We keep losing joint orders because we have no bare motor to build in. Teams making collaborative arms, exoskeletons and legged robots have their own housing, shaft, bearings and drive. They want a frameless brushless torque motor: just a stator and a hollow rotor. Figure on 10,000 a year. It has to give 1.2 N m continuously at 2,365 rpm on 48 V, and 3.8 N m for 2 seconds from hot.

The stator gets bonded into an aluminium housing bored 70.05 to 70.10 mm, against one shoulder 1 mm wide. The rotor gets bonded onto a 42 mm hollow shaft, which the bearings hold within 0.1 mm of centre. Keep it under 37 mm long without wires, and under 400 g for both halves. The housing sheds heat at 0.7 K/W to air that can reach 50 °C. Joints get shaken and see condensation, so the windings and sensors must cope with that. The usual drives give up to 32 A rms and 1 kHz electrical. They supply 5 V, want three on/off rotor position signals 120 electrical degrees apart, and read a 10 kΩ NTC for temperature. Every robot routes its wires differently, so ship it without any; buyers attach 16 AWG power leads and 30 AWG signal leads themselves.

I'd like to build it for about 60 dollars. We have what any motor firm has: lathes, mills, grinders, presses, winding machines, moulding, casting and coating. Outside suppliers do magnets, electronics, forgings, sintered parts, die castings and plastics.

The designer's answer:

**What the joint leaves me**

The housing fixes 70 mm outside and the shaft fixes 42 mm inside. Everything magnetic has to fit in the 14 mm of radius between them. The stator is outside, against the aluminium, which suits the heat. At 2,365 rpm, or 248 rad/s, 1.2 N m is 297 W at the shaft. The hard case is 3.8 N m for 2 s with the copper already hot.

**Poles, because the backs are thin**

With few poles, each pole's flux needs thick steel behind it. I compare 14, 28 and 40 poles. Magnets 2 mm thick with a remanence of 1.3 T, across about 0.7 mm of air and glue, give 1.3 × 2/2.7 = 0.96 T. With 28 magnets 4.2 mm wide, half a magnet's flux returns through a rotor wall of 1.85 mm at 0.96 × 2.1/1.85 = 1.1 T. With 14 magnets twice as wide, the same wall would see 2.2 T, and low-carbon steel saturates near 2. With 40 poles the frequency at 3,460 rpm, the unloaded speed worked out below, would be 1,150 Hz, over the drive's limit. 28 poles give 807 Hz.

I pair them with 24 teeth, one coil on each. The winding factor is 0.933 and the end turns stay short. I take 0.92 T as the fundamental in the gap, an estimate that the first back-EMF test must confirm. Each tooth then gathers 0.92 × 2 × 25.5/14 × sin 105° = 3.2 T·mm. A tooth 2.6 mm wide carries that at about 1.25 T, and I expect 1.65 T at peak torque, where the steel saturates near 2. Unloaded, the 2.3 mm yoke stays below 0.8 T.

**Stack length and turns**

Each millimetre of stack adds about 14 g over both halves, so the mass limit allows roughly 24 mm. I choose 21. A 16 mm stack with the same coils would need 28 × 21/16 = 37 A at peak, more than the drive has.

Each coil has 18 turns, and eight in series make 144 a phase. In delta that gives 2 × 0.933 × 144 × 0.92 × 0.021 × 0.0255 = 0.132 V s/rad, so about 3,460 rpm unloaded on 48 V. Rated speed takes 33 V of back-EMF and, hot, about 5 V of resistive drop. With 24 turns these become 44 V and 6 to 7 V, with nothing left for inductance. With 14 turns the hot peak current rises from 28 to 36 A.

Star would need about 10 turns of 0.79 mm wire for the same voltage. The finished coils leave a lane of 1.6 mm behind each slot opening, and a needle 1.3 mm wide has to pass there. In two layers of five, the thicker wire would leave about 1.3 mm, with no play for the needle. So I wind 0.6 mm wire in delta, and accept that any third harmonic in the back-EMF circulates in it.

A phase has about 8.2 m of wire, so 0.5 Ω, or 0.33 Ω between lines. Rated torque takes about 7.4 A rms cold. I allow 8.8 A hot, for weaker magnets and iron drag, which is 5.1 A in each phase. Copper loss is then 3 × 5.1² × 0.67 = 52 W. I estimate 11 W more in steel and magnets. 63 W through 0.7 K/W puts the housing at 94 °C in 50 °C air, and I expect the winding near 110 °C. Bare aluminium at 94 °C burns at a touch, and these joints work beside people or on them. So the buyer's joint needs a ventilated cover over the housing, and the 0.7 K/W must be proved with it on. Our data sheet must warn of the 94 °C and call for the cover.

**Steel, wire and insulation**

The stator is 60 one-piece sheets of M270-35A, 0.35 mm thick. Separate teeth would pack more copper than the 30% I get, but 24 segments have to be joined and kept round, and the cost aim rules that out. It also decides the sheet: 0.2 mm steel would lose less, but takes 105 sheets. A progressive die cuts strip that comes with bonding varnish. The stack is gauged under pressure, made up by a sheet more or less, and cured; then the rim is ground. One groove, 2 mm wide and 0.7 deep, clocks the sheets and later the board.

Epoxy powder 0.13 mm thick insulates the slots and stack ends. Liners would take more of the needle's lane.

**A rotor from plain shapes**

Arc magnets would give an even gap, but each has to be ground to shape. On a flat block 4.2 mm wide the gap varies only from 0.60 mm at the middle to 0.54 at the edges, so I buy N42SH blocks, 25 × 4.2 × 2 mm. The ring is turned from seamless steel tube and nickel-plated. It stays round: the glue under a magnet runs from 0.05 to 0.12 mm, and a brass comb does the spacing that machined seats would do. The pull toward the stator is at most about 40 N a magnet, and spinning adds up to 6 N. Over some 85 mm² of glue that is 0.5 MPa. I fit no sleeve, but pull tests on hot and heat-cycled joints must first show that the glue holds well above that.

**Knowing where the rotor is**

A Hall latch body is 4.1 mm wide and won't go into a 2 mm slot opening. I let the rotor overhang the stack by 4 mm at the terminal end and hang three latches beside the magnets' ends, under a ring board. They stand 60° apart, which is 120 electrical, and 2.1° off the slots, the 30 electrical degrees that delta needs. I expect about 60 mT there; they switch at 15 or less.

The board is 0.8 mm FR4 with four copper layers, and it also closes the delta. Six winding tails come up through slots. Buyers solder to three power pads and seven signal pads. A glass-bead thermistor sits against a coil, on leads 5.2 mm long.

**Resin for heat, damp and shaking**

Dipping in varnish is cheaper, but leaves air round the coils and doesn't hold the latches. I pot the stator under vacuum in alumina-filled epoxy of 1.2 W/mK. The caps are 68 mm across at the stack, for the housing's shoulder to pass over the one at the board, and taper by 3° to leave the mould. There is 1.2 mm of resin between the end turns and the bore, and 0.6 in front of the latches. The lathe finishes the plain cap and the bore of the board cap. It stops 0.4 mm short of the steel shoulder at the plain end, so the bare shoulder at the board end is the true seat.

**Order of work**

Bond, grind and powder-coat the stack. Wind it, test it and tack on the thermistor. Solder the latches to the board over a 0.3 mm shim. Lower the board over the tails in a jig that centres it by the bore and clocks it by its flat. Solder, pot and turn, then varnish the board's face with only the buyer's ten pads masked. The rotor is glued up separately. The buyer guides it in from the plain end, on the shaft, against the magnets' pull. A potted stator can't be rewound; service means replacing it.

**Check against the brief**

- 1.2 N m at 2,365 rpm on 48 V: 38 V before inductance and 110 °C by estimate; to be tested.
- 3.8 N m for 2 s: 28 A of the 32 allowed. About 530 W into 62 g of copper adds some 45 K, so about 155 °C on class 180 wire. To be tested, with the magnets hot.
- 1 kHz: met, 807 Hz unloaded, and about 900 with hot magnets some 10% weaker.
- Housing: not met with certainty. The cap clears the shoulder by only 0.05 mm on diameter, or 0.025 a side, and the stator can sit that far off centre in its bore. Nothing is left for the cap's tolerance and run-out, so the board cap must be made smaller before release.
- Shaft: met, bore 42 H7. With the shaft 0.1 mm off centre, 0.44 of the 0.54 mm gap remains, and 0.39 if the stator also sits 0.05 off in its glue.
- Length: met, 33.2 mm over the solder.
- Mass: met, 348 g as drawn, and some 10 g more with the resin between the turns.
- Condensation: to be tested, with the buyer's joints coated. Coils and latches are sealed, but the resin leaves the board's face bare, with the joints of the tails and latches on it. So we varnish that face, a step that isn't in the model yet and adds to the cost. The buyer's ten pads, the ground rim and the tooth faces stay bare. The buyer should coat the joints made on the pads. The steel may rust, and at the tooth faces rust would grow into the air gap. That stays open until those faces get a thin protective coat, which the model lacks.
- Shaking: to be tested.
- Position signals and NTC: provided; timing to be tested.
- Buyer's own wires: met. 16 AWG copper, 1.3 mm thick, goes on pads 3.1 wide, and 30 AWG, 0.25 mm thick, on pads 1.1 wide. The signal joints stand under 0.4 mm apart, so they need a fine iron.
- 10,000 a year at 60 dollars: not costed. Suppliers' prices and our own winding and potting times must be added up before release. One-piece sheets, 0.35 mm steel, flat magnets and a plain ring serve it.

The main trade-off is 18 A/mm² in the hot wire. It holds only in a housing that really takes the heat; on a bench the motor must be derated.

The housing and its cover are the buyer's, so the model that follows has neither. I won't release the motor until 0.7 K/W has been proved on a covered housing and the data sheet carries its warning.

design.py (build123d, millimetres) builds the pieces and their assembly, and ends with product, the parts list, where each made piece names the folder of its shop programs. Its other words: bodies: what moves as one, the first standing still; joins: how the copies of a body hold; joints: a tree, each at 0 in the pose drawn; after: joints that move first; flexible: thin and springy; order: each copy with the way it comes from, and how far; show: about six seconds of the product at work; stands: false if it is held, hung or bolted down; mounted: what a wall, door or bench holds; hosted: borne by the machine named in part_of; part_of: the larger machine; in_place: wound, tied or threaded where it sits; yearly: how many are made in a year; spec: the ratings, loads, sizes and flows of such a product; drives: what moves each axis; harnesses: wires and cables with their ends, holds and runs, cut to length.

FILE: design.py
"""Frameless brushless torque motor: 48 V, 24 slots, 28 poles, potted stator with a Hall board, hollow rotor.

Each ring is built about its own z axis. z = 0 is the plain end of the stack, and the board lies toward +z.
Angles count anticlockwise as one faces the board; a tooth stands at 0.
"""
import functools
import math

from build123d import *


# ---- Stack
STACK_D = 70  # goes into a housing bore 0.05 to 0.1 larger, against a shoulder 1 wide
BORE_D = 51
SHEET = 0.35
SHEETS = 60
STACK_L = SHEETS * SHEET  # within 0.2, varnish included: it is gauged under pressure, and a sheet is added or left out
TEETH, POLES = 24, 28
TOOTH_PITCH = 360 / TEETH
HALF_PITCH = math.radians(TOOTH_PITCH / 2)
TOOTH_W = 2.6  # 1.3 T unloaded, 1.65 T at peak torque
TOOTH_TIP = 0.65
YOKE = 2.3
SLOT_OPENING = 2
SLOT_CORNER_R = 0.4
SLOT_MOUTH = BORE_D / 2 + TOOTH_TIP
SLOT_FLOOR = STACK_D / 2 - YOKE
GROOVE_W, GROOVE_DEPTH, GROOVE_R = 2, 0.7, 0.2  # clocks the sheets, and keys the stack in its housing
GROOVE_AT = -30

# ---- Slot insulation
# Epoxy powder, fused onto the slots and both ends of the bonded stack; rim, shoulders and bore are masked.
# Like every coat it is left undrawn: the wire keeps this far off the steel
COAT = 0.13

# ---- Winding
# A needle 1.3 wide winds it: the finished coils leave a lane of 1.6 behind each slot opening.
WIRE_D = 0.6  # bare; it comes enamelled, class 180
WIRE_PITCH = 0.65  # over the enamel
LAYER_TURNS = 9  # two layers
WIRE_BEND_R = 0.9
LINK_ROW, WIDE_LINK_ROW = 1.5, 5  # rows by which a link swerves round a lead, or round the thermistor's place
PRESSED_H = (0.9, 1.7)  # where the wire climbs to the second layer, two half turns are pressed flat, to these heights
ENTRY_WRAP = 70  # of the first turn, over the tooth's end
FIRST_TOOTH = -30
PHASE_STEP = -2 * TOOTH_PITCH  # three like windings; the board takes the middle one in reverse
COILS = [(0, 1), (1, -1), (6, -1), (7, 1), (12, 1), (13, -1), (18, -1), (19, 1)]  # teeth clockwise from the first, and sense
TURN_SIDE = TOOTH_W / 2 + COAT + WIRE_PITCH / 2
# The outermost turn lies against the slot's coated floor
TURN_OUTER = round((SLOT_FLOOR - COAT - WIRE_PITCH / 2 - (TURN_SIDE + WIRE_PITCH) * math.sin(HALF_PITCH)) / math.cos(HALF_PITCH), 2)
COIL_BUILD = COAT + 2 * WIRE_PITCH  # on each flank of a tooth
LOW_Z, HIGH_Z = STACK_L + 3.55, STACK_L + 4.55  # levels of the wire between coils
CROSSOVER = [(29.5, 10, HIGH_Z), (27.9, 22.5, HIGH_Z), (29.4, 33, LOW_Z), (29.2, 53, LOW_Z),
             (30.3, 61, LOW_Z), (30.3, 69, LOW_Z)]  # radius, degrees on, level

# ---- Potting
CAP_D = STACK_D - 2  # at the stack, so that the housing's shoulder passes over it
CAP_DRAFT = 3
PLAIN_CAP_H, PLAIN_CAP_R = 3.8, 1
BOARD_CAP_H = 6.5  # from the bare shoulder, whatever the stack's length
LIP_R = 0.3  # on the resin that runs up round the board's edge
SKIN = 0.4  # resin on the plain end's shoulder: the turning tool stops short of the steel, whatever the stack's length
COIL_INNER, COIL_OUTER = BORE_D / 2 + 1.2, CAP_D / 2 - 1.4  # the end turns lie between these walls of resin
LEAD_IN = 0.3  # where the rotor enters
INSERT_PLAY = 0.07  # left round the board's edge, where the resin in truth lies tight

# ---- Board
BOARD_D, BOARD_T = 65.5, 0.8
BOARD_BORE = BORE_D + 0.1  # a mandrel in the stack's bore centres it
BOARD_FLAT, BOARD_FLAT_AT = 0.3, 92  # clocks the board in the soldering jig
BOARD_Z = STACK_L + BOARD_CAP_H
BOARD_TOP = BOARD_Z + BOARD_T
TAIL_R = 30.8
TAIL_START, TAIL_END = -30.5, 49.5  # where the first winding's tails rise
TAIL_OUT = 0.2  # above the board, in the solder
TAIL_ASIDE = 4  # degrees from a tail to the middle of its pad
TAIL_SLOT_L, TAIL_SLOT_W = 5.6, 1.2
TAIL_PADS = {
    "A": TAIL_START + TAIL_ASIDE, "B": TAIL_START + PHASE_STEP - TAIL_ASIDE, "C": TAIL_START + 2 * PHASE_STEP + TAIL_ASIDE,
    "a": TAIL_END - TAIL_ASIDE, "b": TAIL_END + PHASE_STEP + TAIL_ASIDE, "c": TAIL_END + 2 * PHASE_STEP,
}
TAIL_PAD = (8, 2.3, 1)  # length, width, height of the solder
WIDE_PAD, WIDE_PAD_BULGE = (6.6, 2.3, 1.1), 1.7  # pad A is shorter, and bulges inward
PHASE_PAD, PHASE_PAD_R = (4.4, 3.1, 1.1), 29.8
PHASE_PADS = {name: -45 - 8.3 * k for k, name in enumerate("UWV", -1)}
PHASE_HOLE = 1.6  # anchors the pad that a lead is laid on, and joins the four layers
SIGNAL_PAD, SIGNAL_PAD_R = (2, 1.1, 0.4), 30.9
SIGNAL_PADS = {name: -109.5 - 2.75 * k for k, name in enumerate(["VCC", "GND", "HA", "HB", "HC", "NTC1", "NTC2"], -3)}
PIN_PAD_D, PIN_SOLDER_H = 1.05, 0.45
PIN_HOLE = 0.7
PIN_OUT = 0.2  # a lead's end above the board, in its solder
PIN_PLAY = 0.02  # left round the lead, which the solder in truth wets
CHIP_R, CHIP_ASIDE = 28, 7  # a capacitor and a resistor flank each Hall latch

# ---- Sensors
HALL_SLOT = -7.5 * TOOTH_PITCH
HALL_TIMING = 30  # electrical degrees off the slot, so that the latches switch as the delta's line voltages pass zero
HALL_AT = [HALL_SLOT + HALL_TIMING / (POLES / 2) - 60 * k for k in range(3)]  # 120 electrical degrees apart
HALL_R = 26.9  # to the pins
# The body hangs on straight leads behind 0.6 of resin, beside the magnets' ends. These give 60 mT there; a latch needs 15 at most.
HALL_DROP = 0.3  # from the board to the body, which so keeps 0.5 off the end turns
HALL_W, HALL_H, HALL_T, HALL_BEVEL = 4.1, 3, 1.6, 0.6  # flat TO-92 (SIP-3) package of the SS41F
HALL_PITCH, HALL_LEAD = 1.27, 0.38
NTC_PAD = (1.4, 1.1, 0.45)
NTC_AT, NTC_PAD_R, NTC_PAD_PITCH = -124.5, 31.2, 2
NTC_HOLE = 0.8
BEAD_D, BEAD_L = 1.6, 3.5
# The bead stands in the end of a slot, bedded between two turns of a coil
BEAD_TOOTH, BEAD_ROW, BEAD_Z = -8 * TOOTH_PITCH, 1.5, STACK_L + 1.5
BEAD_ALONG = TURN_OUTER - BEAD_ROW * WIRE_PITCH
BEAD_ASIDE = TURN_SIDE + WIRE_PITCH + math.sqrt((BEAD_D + WIRE_D) ** 2 - WIRE_PITCH ** 2) / 2
BEAD_R, BEAD_AT = math.hypot(BEAD_ALONG, BEAD_ASIDE), BEAD_TOOTH - math.degrees(math.atan2(BEAD_ASIDE, BEAD_ALONG))
NTC_LEAD_D, NTC_LEAD_L = 0.64, 5.2  # 32 AWG in PTFE, cut to this length once it is through the board
# The leads' way through the resin (radius, angle, level, depth, width)
NTC_WAY = [(BEAD_R, BEAD_AT, BEAD_Z, 0.9, 1.5), (NTC_PAD_R, NTC_AT, BOARD_Z, 1.3, 3.3)]

# ---- Rotor
POLE_PITCH = 360 / POLES
ROTOR_BORE = 42  # H7, for the host's shaft
ROTOR_L = 25  # flush with the plain end of the stack; the latches read the overhang
ROTOR_D = 45.7  # the wall returns the flux at 1.1 T; low-carbon steel saturates at 2
ROTOR_CHAMFER, ROTOR_EDGE = 0.3, 0.15
BOND_LINE = 0.05  # under a magnet's middle; 0.12 at the edges of its flat
SEAT_R = ROTOR_D / 2 + BOND_LINE
MAGNET_W, MAGNET_T, MAGNET_EDGE_R = 4.2, 2, 0.35  # 50 over the magnets: an air gap of 0.5
GLUE_H, GLUE_SAG = 1.3, 0.3  # the adhesive between two magnets

CLOCK = 5
AXIS_HEIGHT = STACK_D / 2
MOTOR = Pos(0, 0, AXIS_HEIGHT) * Rot(90, 0, 0) * Rot(0, 0, CLOCK)


def polar(radius, angle, z=0):
    return Vector(radius * math.cos(math.radians(angle)), radius * math.sin(math.radians(angle)), z)


def round_at(radius, angle, z=0):
    """A place on a circle, with x pointing outward."""
    return Rot(0, 0, angle) * Pos(radius, 0, z)


def lean(height, angle):
    """How far a drafted face falls back over that height."""
    return height * math.tan(math.radians(angle))


def slot_half_width(x, inset=0):
    """Half the width of a slot between parallel teeth, x from the axis along the slot's middle."""
    return x * math.tan(HALF_PITCH) - (TOOTH_W / 2 + inset) / math.cos(HALF_PITCH)


def slot_corners(inset=0):
    """The corners of a slot, with its flanks moved in by so much."""
    return [(x, side * slot_half_width(x, inset)) for x, side in ((SLOT_MOUTH, -1), (SLOT_FLOOR, -1), (SLOT_FLOOR, 1), (SLOT_MOUTH, 1))]


def slot_sketch():
    """One slot along +x, with its opening to the bore."""
    with BuildSketch() as slot:
        Polygon(*slot_corners(), align=None)
        fillet(slot.vertices(), SLOT_CORNER_R)
        with Locations((SLOT_MOUTH, 0)):
            Rectangle(4 * TOOTH_TIP, SLOT_OPENING)
    return slot.sketch


def groove_sketch():
    with BuildSketch() as groove:
        with Locations(round_at(STACK_D / 2, GROOVE_AT)):
            RectangleRounded(2 * GROOVE_DEPTH, GROOVE_W, GROOVE_R)
    return groove.sketch


def make_lamination():
    slot, groove = slot_sketch(), groove_sketch()
    with BuildPart() as lamination:
        with BuildSketch():
            Circle(STACK_D / 2)
            Circle(BORE_D / 2, mode=Mode.SUBTRACT)
            with PolarLocations(0, TEETH, TOOTH_PITCH / 2):
                add(slot, mode=Mode.SUBTRACT)
            add(groove, mode=Mode.SUBTRACT)
        extrude(amount=SHEET)
    return lamination.part


def on_tooth(tooth, sense, row, side, z):
    """A point on a coil's wire: its row counts from the yoke; side is 1 or 2 for the layer where the wire goes down, -1 or -2 where it comes up, and 0 over the tooth."""
    across = math.copysign(TURN_SIDE + (abs(side) - 1) * WIRE_PITCH, side * sense) if side else 0
    return Vector(TURN_OUTER - row * WIRE_PITCH, across, z).rotate(Axis.Z, FIRST_TOOTH - tooth * TOOTH_PITCH)


def coil_bends(tooth, sense):
    """The bends over a tooth's ends, each as (start, heading, end). The first layer runs from the yoke to the tip, the second one back."""
    rows = range(LAYER_TURNS)
    passes = [(row, side) for row in rows for side in (1, -1)] + [(row, side) for row in reversed(rows) for side in (2, -2)]
    pressed = {(rows[-1], layer): height for layer, height in enumerate(PRESSED_H, 1)}
    bends = []
    for done, following in zip(passes, passes[1:]):
        z, way = (0, -1) if done[1] > 0 else (STACK_L, 1)
        turn = on_tooth(tooth, sense, *done, z), Vector(0, 0, way), on_tooth(tooth, sense, *following, z)
        bends += flat_turn(*turn, pressed[following]) if following in pressed else [turn]
    return bends


def flat_turn(start, heading, end, height):
    """A half turn that the next one crosses: two quarter bends, with a straight between them."""
    return corner_bends([start, start + heading * height, end + heading * height, end], height)


def coil_entry(coil, level):
    """The wire comes down behind the turns at the tooth's root, and goes round its edge into the slot."""
    low = STACK_L + lean(TURN_SIDE, ENTRY_WRAP / 2)
    high = low + lean(TURN_SIDE, 90 - ENTRY_WRAP)
    return [on_tooth(*coil, *place) for place in ((-0.5, 0, level), (-0.5, 0, high), (0, 1, low), (0, 1, STACK_L))]


def coil_exit(coil, level):
    return [on_tooth(*coil, 0, -2, z) for z in (STACK_L, level)]


def lead_corners():
    """The wire outside the coils: the first tail, four links to a next tooth, three crossovers, and the last tail."""
    tip = BOARD_TOP + TAIL_OUT
    leads = [[polar(TAIL_R, TAIL_START, tip), polar(TAIL_R, TAIL_START, HIGH_Z), *coil_entry(COILS[0], LOW_Z)]]
    for done, following in zip(COILS, COILS[1:]):
        if following[0] - done[0] > 1:
            way = [polar(radius, FIRST_TOOTH - done[0] * TOOTH_PITCH - on, z) for radius, on, z in CROSSOVER]
        elif done[1] > 0:
            way = [on_tooth(*following, LINK_ROW, -2, LOW_Z)]
        else:
            way = [on_tooth(*coil, WIDE_LINK_ROW, 1, HIGH_Z) for coil in (done, following)]
        leads.append([*coil_exit(done, way[0].Z), *way, *coil_entry(following, way[-1].Z)])
    return leads + [[*coil_exit(COILS[-1], LOW_Z), polar(TAIL_R, TAIL_END, LOW_Z), polar(TAIL_R, TAIL_END, tip)]]


def corner_bends(corners, radius=WIRE_BEND_R):
    """A bend at each corner, as (start, heading, end)."""
    bends = []
    for before, corner, after in zip(corners, corners[1:], corners[2:]):
        into, out = (corner - before).normalized(), (after - corner).normalized()
        setback = radius * math.tan(math.radians(into.get_angle(out)) / 2)
        bends.append((corner - into * setback, into, corner + out * setback))
    return bends


def lead_ways():
    """Each lead as its first point, its bends and its last point. One that enters a coil has an end turn's curve at its end."""
    *entering, last = lead_corners()
    ways = [(lead[0], corner_bends(lead[:-1]) + corner_bends(lead[-3:], TURN_SIDE), lead[-1]) for lead in entering]
    return ways + [(last[0], corner_bends(last), last[-1])]


def winding_way():
    """One phase is a single wire: its first tip, all its bends, its last tip."""
    (first, bends, _), *leads = lead_ways()
    for coil, (_, lead, last) in zip(COILS, leads):
        bends += coil_bends(*coil) + lead
    return first, bends, last


def wire_path(first, bends, last):
    edges, reached = [], first
    for start, heading, end in bends:
        edges += [Edge.make_line(reached, start), Edge.make_tangent_arc(start, heading, end)]
        reached = end
    return Wire([*edges, Edge.make_line(reached, last)])


def make_phase_winding():
    first, bends, last = winding_way()
    with BuildPart() as winding:
        with BuildSketch(Plane(first, z_dir=bends[0][1])):
            Circle(WIRE_D / 2)
        sweep(path=wire_path(first, bends, last), clean=False)
    return winding.part


def hall_body_sketch():
    """The latch's face, with its two bevels, looks to -x; its pins stand at x = 0."""
    with BuildSketch() as body:
        Rectangle(HALL_T, HALL_W)
        chamfer(body.vertices().group_by(Axis.X)[0], HALL_BEVEL)
    return body.sketch


def make_hall_latch():
    """z = 0 is the board's underside."""
    body = hall_body_sketch()
    with BuildPart() as latch:
        with BuildSketch(Plane.XY.offset(-HALL_DROP)):
            add(body)
        extrude(amount=-HALL_H)
        with BuildSketch(Plane.XY.offset(-HALL_DROP)):
            with GridLocations(0, HALL_PITCH, 1, 3):
                Circle(HALL_LEAD / 2)
        extrude(amount=HALL_DROP + BOARD_T + PIN_OUT)
    return latch.part


def make_thermistor():
    """The leads leave the bead at z = 0."""
    with BuildPart() as bead:
        Cylinder(BEAD_D / 2, BEAD_L, align=(Align.CENTER, Align.CENTER, Align.MAX))
        fillet(bead.edges().sort_by(Axis.Z)[0], 0.4 * BEAD_D)
    return bead.part


HALL_PLACES = [round_at(HALL_R, angle) for angle in HALL_AT]
HALL_PINS = [place * Pos(0, k * HALL_PITCH) for place in HALL_PLACES for k in (-1, 0, 1)]
NTC_PINS = [round_at(NTC_PAD_R, NTC_AT) * Pos(0, k * NTC_PAD_PITCH / 2) for k in (1, -1)]


def board_outline(play=0):
    with BuildSketch() as outline:
        Circle(BOARD_D / 2 + play)
        with Locations(round_at(BOARD_D / 2 - BOARD_FLAT + play, BOARD_FLAT_AT)):
            Rectangle(2 * BOARD_FLAT, BOARD_D, align=(Align.MIN, Align.CENTER), mode=Mode.SUBTRACT)
    return outline.sketch


def cap_sections():
    """Half sections of both caps, with y along the axis."""
    bore, cap = BORE_D / 2, CAP_D / 2
    with BuildSketch() as caps:
        Polygon((bore, 0), (bore, -PLAIN_CAP_H), (cap - lean(PLAIN_CAP_H, CAP_DRAFT), -PLAIN_CAP_H), (cap, 0), align=None)
        Polygon((bore, STACK_L), (cap, STACK_L), (cap - lean(BOARD_TOP - STACK_L, CAP_DRAFT), BOARD_TOP), (bore, BOARD_TOP), align=None)
        fillet(caps.vertices().group_by(Axis.Y)[0].sort_by(Axis.X)[-1], PLAIN_CAP_R)
        chamfer(caps.vertices().group_by(Axis.Y)[0].sort_by(Axis.X)[0], LEAD_IN)
        fillet(caps.vertices().group_by(Axis.Y)[-1].sort_by(Axis.X)[-1], LIP_R)
    return caps.sketch


def lane_sketch():
    """The resin in one slot, along +x: the opening, and the lane between the two coils."""
    with BuildSketch() as lane:
        Polygon(*slot_corners(COIL_BUILD), align=None)
        with Locations((SLOT_MOUTH, 0)):
            Rectangle(4 * TOOTH_TIP, SLOT_OPENING)
    return lane.sketch


def potting_outside():
    """Both caps, and the resin in the slots that joins them."""
    caps, lane, groove = cap_sections(), lane_sketch(), groove_sketch()
    with BuildPart() as outside:
        with BuildSketch(Plane.XZ):
            add(caps)
        revolve(axis=Axis.Z)
        with BuildSketch():
            Circle(STACK_D / 2)
            Circle(SLOT_FLOOR, mode=Mode.SUBTRACT)
            add(groove, mode=Mode.SUBTRACT)
        extrude(amount=-SKIN)
        with BuildSketch():
            with PolarLocations(0, TEETH, TOOTH_PITCH / 2):
                add(lane)
            Circle(BORE_D / 2, mode=Mode.SUBTRACT)
        extrude(amount=STACK_L)
    return outside.part


def winding_room():
    """The room that the coils take. The resin that soaks in between and under the turns is left out"""
    with BuildPart() as coil:
        with BuildSketch(Plane.YZ.offset(COIL_INNER)):
            with Locations((0, STACK_L / 2)):
                SlotCenterToCenter(STACK_L, TOOTH_W + 2 * COIL_BUILD, rotation=90)
        extrude(amount=COIL_OUTER - COIL_INNER)
    with BuildPart() as room:
        with PolarLocations(0, TEETH):
            add(coil.part)
    return room.part


def wire_room(path):
    with BuildPart() as room:
        with BuildSketch(Plane(path @ 0, z_dir=path % 0)):
            RegularPolygon(WIRE_D / 2, 8, major_radius=False)
        sweep(path=path, clean=False)
    return room.part


def board_room():
    """The room that the board takes, with its latches. z = 0 is the board's underside."""
    outline, body = board_outline(INSERT_PLAY), hall_body_sketch()
    with BuildPart() as room:
        with BuildSketch():
            add(outline)
        extrude(amount=BOARD_T)
        with BuildSketch():  # the resin between the leads is left out
            with Locations(*HALL_PLACES):
                add(body)
        extrude(amount=-HALL_DROP - HALL_H)
    return room.part


def potted_rooms():
    """The rooms of all that the resin is cast round."""
    leads = [wire_room(wire_path(*way)) for way in lead_ways()]
    with BuildPart() as way:
        for radius, angle, z, deep, wide in NTC_WAY:
            with BuildSketch(Plane(round_at(radius, angle, z))):
                Ellipse(deep / 2, wide / 2)
        loft(ruled=True)
    bead = round_at(BEAD_R, BEAD_AT, BEAD_Z) * make_thermistor()
    return [winding_room(), Pos(0, 0, BOARD_Z) * board_room(), way.part, bead, *[Rot(0, 0, k * PHASE_STEP) * lead for k in range(3) for lead in leads]]


@functools.cache
def make_potting():
    outside, rooms = potting_outside(), potted_rooms()
    with BuildPart() as potting:
        add(outside)
        add(rooms, mode=Mode.SUBTRACT)
    return potting.part


def make_ring_board():
    outline = board_outline()
    with BuildPart() as board:
        with BuildSketch():
            add(outline)
            Circle(BOARD_BORE / 2, mode=Mode.SUBTRACT)
            with Locations(*[round_at(TAIL_R, angle) for angle in TAIL_PADS.values()]):
                SlotOverall(TAIL_SLOT_L, TAIL_SLOT_W, rotation=90, mode=Mode.SUBTRACT)
            with Locations(*[round_at(PHASE_PAD_R, angle) for angle in PHASE_PADS.values()]):
                Circle(PHASE_HOLE / 2, mode=Mode.SUBTRACT)
            with Locations(*HALL_PINS):
                Circle(PIN_HOLE / 2, mode=Mode.SUBTRACT)
            with Locations(*NTC_PINS):
                Circle(NTC_HOLE / 2, mode=Mode.SUBTRACT)
        extrude(amount=BOARD_T)
    return board.part


def solder_dome(length, width, height, rotation=0):
    """Solder as it stands on an oval pad at z = 0."""
    with BuildPart() as dome:
        with BuildSketch():
            SlotOverall(length, width, rotation=rotation)
        extrude(amount=height)
        fillet(dome.edges().group_by(Axis.Z)[-1], 0.95 * height)
    return dome.part


def tail_joint(dome, aside):
    """Solder on a long pad and in its slot, round a tail that stands so many degrees off the middle."""
    with BuildPart() as joint:
        add(dome)
        with BuildSketch():
            SlotOverall(TAIL_SLOT_L, TAIL_SLOT_W, rotation=90)
        extrude(amount=-BOARD_T)
        with BuildSketch(Plane.XY.offset(TAIL_OUT)):
            with Locations(polar(TAIL_R, aside) - polar(TAIL_R, 0)):
                Circle(WIRE_PITCH / 2)
        extrude(amount=-TAIL_OUT - BOARD_T, mode=Mode.SUBTRACT)
    return joint.part


def make_tail_solder_left():
    return tail_joint(solder_dome(*TAIL_PAD, 90), TAIL_ASIDE)


def make_tail_solder_right():
    return tail_joint(solder_dome(*TAIL_PAD, 90), -TAIL_ASIDE)


def make_tail_solder_middle():
    return tail_joint(solder_dome(*TAIL_PAD, 90), 0)


def make_tail_solder_wide():
    length, width, height = WIDE_PAD
    with BuildPart() as dome:
        with BuildSketch():
            reach = (length - width) / 2
            Polygon((0, -reach), (0, reach), (-WIDE_PAD_BULGE, reach / 3), (-WIDE_PAD_BULGE, -reach / 3), align=None)
            offset(amount=width / 2)
        extrude(amount=height)
        fillet(dome.edges().group_by(Axis.Z)[-1], 0.95 * height)
    return tail_joint(dome.part, -TAIL_ASIDE)


def make_phase_pad_solder():
    dome = solder_dome(*PHASE_PAD)
    with BuildPart() as solder:
        add(dome)
        Cylinder(PHASE_HOLE / 2, BOARD_T, align=(Align.CENTER, Align.CENTER, Align.MAX))
    return solder.part


def make_signal_pad_solder():
    return solder_dome(*SIGNAL_PAD)


def make_thermistor_solder():
    return solder_dome(*NTC_PAD)  # it only covers the hole for the lead


def make_pin_solder():
    with BuildPart() as solder:
        Cylinder(PIN_PAD_D / 2, PIN_SOLDER_H, align=(Align.CENTER, Align.CENTER, Align.MIN))
        fillet(solder.edges().sort_by(Axis.Z)[-1], 0.95 * PIN_SOLDER_H)
        Cylinder(PIN_HOLE / 2, BOARD_T, align=(Align.CENTER, Align.CENTER, Align.MAX))
        with Locations((0, 0, PIN_OUT)):
            Cylinder(HALL_LEAD / 2 + PIN_PLAY, PIN_OUT + BOARD_T, align=(Align.CENTER, Align.CENTER, Align.MAX), mode=Mode.SUBTRACT)
    return solder.part


def make_rotor_ring():
    with BuildPart() as ring:
        with BuildSketch():
            Circle(ROTOR_D / 2)
            Circle(ROTOR_BORE / 2, mode=Mode.SUBTRACT)
        extrude(amount=ROTOR_L)
        chamfer(ring.edges().filter_by(GeomType.CIRCLE).group_by(SortBy.RADIUS)[0], ROTOR_CHAMFER)
        chamfer(ring.edges().filter_by(GeomType.CIRCLE).group_by(SortBy.RADIUS)[-1], ROTOR_EDGE)
    return ring.part


def make_magnet():
    """Magnetised through its thickness, north toward +x. Every second one is glued on the other way up."""
    with BuildPart() as magnet:
        Box(MAGNET_T, MAGNET_W, ROTOR_L)
        fillet(magnet.edges(), MAGNET_EDGE_R)
    return magnet.part


def make_magnet_adhesive():
    """The epoxy from the middle of one magnet to the middle of the next: it beds both on the ring, and rises in the gap, which lies along +x."""
    flank = Vector(SEAT_R + GLUE_H, -MAGNET_W / 2).rotate(Axis.Z, POLE_PITCH / 2)
    other = Vector(flank.X, -flank.Y)
    with BuildPart() as adhesive:
        with BuildSketch(Plane.XY.offset(MAGNET_EDGE_R)):
            with BuildLine():
                Polyline(flank, polar(SEAT_R + GLUE_H, POLE_PITCH / 2), (0, 0), polar(SEAT_R + GLUE_H, -POLE_PITCH / 2), other)
                ThreePointArc(other, (flank.X - GLUE_SAG, 0), flank)
            make_face()
            Circle(ROTOR_D / 2, mode=Mode.SUBTRACT)
            with PolarLocations(SEAT_R + MAGNET_T / 2, 2, -POLE_PITCH / 2, 2 * POLE_PITCH):
                RectangleRounded(MAGNET_T, MAGNET_W, MAGNET_EDGE_R, mode=Mode.SUBTRACT)
        extrude(amount=ROTOR_L - 2 * MAGNET_EDGE_R)
    return adhesive.part


if __name__ == "__main__":
    lamination, winding = make_lamination(), make_phase_winding()
    latch, pin_solder, thermistor_solder = make_hall_latch(), make_pin_solder(), make_thermistor_solder()
    left, right = make_tail_solder_left(), make_tail_solder_right()
    phase_solder, signal_solder = make_phase_pad_solder(), make_signal_pad_solder()
    magnet, adhesive = make_magnet(), make_magnet_adhesive()
    FACE = MOTOR * Pos(0, 0, BOARD_TOP)
    assembly = Compound(children=[
        *[MOTOR * Pos(0, 0, k * SHEET) * lamination for k in range(SHEETS)],  # Lamination
        *[MOTOR * Rot(0, 0, k * PHASE_STEP) * winding for k in range(3)],  # Phase winding
        MOTOR * round_at(BEAD_R, BEAD_AT, BEAD_Z) * make_thermistor(),  # Thermistor-1
        MOTOR * make_potting(),  # Potting-1
        MOTOR * Pos(0, 0, BOARD_Z) * make_ring_board(),  # Ring board-1
        *[MOTOR * Pos(0, 0, BOARD_Z) * place * latch for place in HALL_PLACES],  # Hall latch
        *[FACE * pin * pin_solder for pin in HALL_PINS],  # Pin solder
        *[FACE * pin * thermistor_solder for pin in NTC_PINS],  # Thermistor solder
        *[FACE * round_at(TAIL_R, TAIL_PADS[pad]) * left for pad in "Ba"],  # Tail solder left
        *[FACE * round_at(TAIL_R, TAIL_PADS[pad]) * right for pad in "Cb"],  # Tail solder right
        FACE * round_at(TAIL_R, TAIL_PADS["c"]) * make_tail_solder_middle(),  # Tail solder middle-1
        FACE * round_at(TAIL_R, TAIL_PADS["A"]) * make_tail_solder_wide(),  # Tail solder wide-1
        *[FACE * round_at(PHASE_PAD_R, angle) * phase_solder for angle in PHASE_PADS.values()],  # Phase pad solder
        *[FACE * round_at(SIGNAL_PAD_R, angle) * signal_solder for angle in SIGNAL_PADS.values()],  # Signal pad solder
        MOTOR * make_rotor_ring(),  # Rotor ring-1
        *[MOTOR * round_at(SEAT_R + MAGNET_T / 2, k * POLE_PITCH, ROTOR_L / 2) * Rot(0, 0, 180 * k) * magnet for k in range(POLES)],  # Magnet
        *[MOTOR * Rot(0, 0, (k + 0.5) * POLE_PITCH) * adhesive for k in range(POLES)],  # Magnet adhesive
    ])


def copies(name, count):
    return [f"{name}-{k + 1}" for k in range(count)]


def point(place):
    """A place on the stator, in the product's frame."""
    return [round(v, 3) for v in (MOTOR * place).position]


def outward(angle):
    """A radius of the motor, in the product's frame."""
    way = polar(1, angle + CLOCK)
    return [way.X, 0, way.Y]


FRONT, BACK = [0, -1, 0], [0, 1, 0]
LAMINATIONS, WINDINGS = copies("Lamination", SHEETS), copies("Phase winding", 3)
LATCHES, PIN_SOLDER = copies("Hall latch", 3), copies("Pin solder", 9)
MAGNETS, ADHESIVE = copies("Magnet", POLES), copies("Magnet adhesive", POLES)
TAIL_SOLDER = ["Tail solder wide-1", "Tail solder left-2", "Tail solder left-1", "Tail solder right-2", "Tail solder right-1", "Tail solder middle-1"]  # A a B b C c
PAD_SOLDER = copies("Phase pad solder", 3) + copies("Signal pad solder", 7)
NTC_SOLDER = copies("Thermistor solder", 2)
SOLDER = {"bought": "lead-free solder SAC305", "material": "tin", "finish": "tin"}  # bought as wire, drawn as it sets

product = {
    "name": "Frameless brushless torque motor, 70 mm",
    "yearly": 10000,
    "part_of": "robot joint",
    "pieces": {
        "Lamination": {"folder": "lamination", "material": "electrical steel M270-35A", "finish": "steel"},
        "Phase winding": {"folder": "phase_winding", "material": "copper", "finish": "copper", "flexible": True},
        "Potting": {"folder": "potting", "material": "cast epoxy", "finish": "black plastic"},  # alumina-filled, 1.2 W/mK
        "Ring board": {"folder": "ring_board", "material": "FR4", "finish": "black plastic"},
        "Rotor ring": {"folder": "rotor_ring", "material": "mild steel S235", "finish": "nickel"},  # seamless tube; it returns the flux
        # The magnet maker cuts this size to order
        "Magnet": {"bought": "NdFeB block magnet N42SH 25 x 4.2 x 2, nickel-plated", "material": "NdFeB", "finish": "nickel", "grams": 1.55},
        # Bought as paste, drawn as it cures
        "Magnet adhesive": {"bought": "epoxy resin adhesive, black, for 180 C", "material": "resin", "finish": "black plastic", "grams": 0.05},
        "Hall latch": {"bought": "bipolar Hall latch SS41F, 4.5 to 24 V, flat TO-92", "material": "epoxy", "finish": "dark grey plastic", "grams": 0.1},
        "Thermistor": {"bought": "NTC thermistor 10k B3950, glass bead 1.6 mm with PTFE leads", "material": "glass", "finish": "#c8641e plastic", "grams": 0.02},
        "Tail solder left": {**SOLDER, "grams": 0.14},
        "Tail solder right": {**SOLDER, "grams": 0.14},
        "Tail solder middle": {**SOLDER, "grams": 0.14},
        "Tail solder wide": {**SOLDER, "grams": 0.18},
        "Phase pad solder": {**SOLDER, "grams": 0.09},
        "Signal pad solder": {**SOLDER, "grams": 0.005},
        "Thermistor solder": {**SOLDER, "grams": 0.004},
        "Pin solder": {**SOLDER, "grams": 0.003},
    },
    "bodies": {"stator": LAMINATIONS, "rotor": ["Rotor ring-1", *MAGNETS, *ADHESIVE]},
    "joins": [
        *[[a, b, "glue"] for a, b in zip(LAMINATIONS[1:], LAMINATIONS)],  # the strip's bonding varnish, cured under pressure
        # The resin locks the coils on their teeth. It also grips the sheets between these two
        *[["Potting-1", held, "overmould"] for held in (LAMINATIONS[0], LAMINATIONS[-1], "Ring board-1", "Thermistor-1", *WINDINGS, *LATCHES)],
        *[[solder, "Ring board-1", "solder"] for solder in TAIL_SOLDER + PAD_SOLDER + PIN_SOLDER + NTC_SOLDER],
        *[[solder, WINDINGS[k // 2], "solder"] for k, solder in enumerate(TAIL_SOLDER)],
        *[[solder, LATCHES[k // 3], "solder"] for k, solder in enumerate(PIN_SOLDER)],
        *[[held, "Rotor ring-1", "glue"] for held in MAGNETS + ADHESIVE],
    ],
    # The host's shaft and bearings carry the rotor, which turns without end.
    "joints": [{"name": "rotor", "type": "hinge", "on": "stator", "moves": "rotor", "at": [0, -ROTOR_L / 2, AXIS_HEIGHT], "axis": BACK, "hosted": True}],
    # All three windings and all 28 magnets drive it; one of each is named
    "drives": [{"joint": "rotor", "by": ["Phase winding-1", "Magnet-1"], "rated": 1.2, "peak": 3.8, "speed": 2365 * 6, "brake": False}],
    # Supplies, both from the external drive, which also limits the current and has the stop circuit:
    #   48 V three-phase to pads U, V, W: 8.8 A rms at rated torque when hot, 28 A rms at peak torque, for 3 s at most.
    #   The board closes the delta: U = A + c, V = B + C, W = a + b.
    #   5 V, 35 mA at most, to pads VCC and GND, for the three Hall latches; their outputs are pads HA, HB, HC.
    #   The thermistor reaches pads NTC1 and NTC2 by its two leads.
    # The host's housing earths the stack, and takes the heat from it: about 63 W at the rating, by 0.7 K/W or better to air of 50 C.
    # The motor is sold with tinned pads and no outside leads. Coils, crossovers and tails of a phase are one wire, the Phase winding.
    "harnesses": [{
        "name": "Thermistor leads", "after": "@board",
        "ends": {"bead": {"on": "Thermistor-1", "by": "lead", "at": point(round_at(BEAD_R, BEAD_AT, BEAD_Z)), "out": FRONT,
                          "row": outward(BEAD_AT - 90), "pitch": NTC_LEAD_D},
                 "board": {"board": "Ring board-1", "ref": "R4", "out": BACK}},
        "runs": [["bead", NTC_LEAD_L, "board"]],
        "wires": [["NTC2", "bead.1", "board.1", "AWG32 PTFE white", 0.001], ["NTC1", "bead.2", "board.2", "AWG32 PTFE white", 0.001]],
    }],
    "order": [
        {"put": [LAMINATIONS[0]]},
        *[{"put": [sheet], "from": FRONT, "travel": 25} for sheet in LAMINATIONS[1:]],
        # The stack is cured, ground and powder-coated here, as one; grinding and coating are listed with the single sheet
        *[{"put": [winding], "in_place": "wound"} for winding in WINDINGS],
        {"put": ["Thermistor-1"], "from": FRONT, "travel": 15},  # tacked to its coil with a dab of the resin
        {"group": "board", "steps": [
            {"put": ["Ring board-1"]},
            {"put": LATCHES, "from": BACK, "travel": 10},  # onto a comb shim, which is drawn out once they are soldered
            *[{"put": [solder], "from": FRONT, "travel": 6} for solder in PIN_SOLDER + PAD_SOLDER],  # melted in place
        ]},
        # The soldering jig has a mandrel in the bore, and a split ring on the bare shoulder with a key in the groove.
        # The board slides down the mandrel onto that ring, which clocks it by its flat, until the six tails hold it.
        {"put": ["@board"], "from": FRONT, "travel": 25},
        *[{"put": [solder], "from": FRONT, "travel": 6} for solder in TAIL_SOLDER + NTC_SOLDER],  # melted in place, on stripped ends
        {"put": ["Potting-1"], "in_place": "poured"},  # under vacuum, round a mandrel of the bore's size
        {"group": "magnet rotor", "steps": [
            {"put": ["Rotor ring-1"]},
            *[{"put": [bead], "in_place": "poured"} for bead in ADHESIVE],  # dispensed; the magnets squeeze it into the gaps
            # The ring stands in a brass comb, which spaces the magnets and sets them flush with its end. North and south look outward in turn.
            *[{"put": [magnet], "from": outward(k * POLE_PITCH), "travel": 10} for k, magnet in enumerate(MAGNETS)],
        ]},
        {"put": ["@magnet rotor"], "from": BACK, "travel": 45},  # the buyer does this, on the host's shaft and with a guide
    ],
    "show": [
        {"move": {"rotor": 90}, "seconds": 1.5},
        {"move": {"rotor": -45}, "seconds": 1.5},
        {"move": {"rotor": 360}, "seconds": 3.5, "steady": True},
    ],
    "stands": False,
    "mounted": LAMINATIONS,  # the host's housing holds the stack's outside
    # Watts are those at the shaft, at rated torque and speed; it draws about 360
    "spec": {"size": [70, 33, 70], "grams": 348, "volts": 48, "watts": 297, "loads": [{"joint": "rotor", "newton_metres": 3.8}]},
}
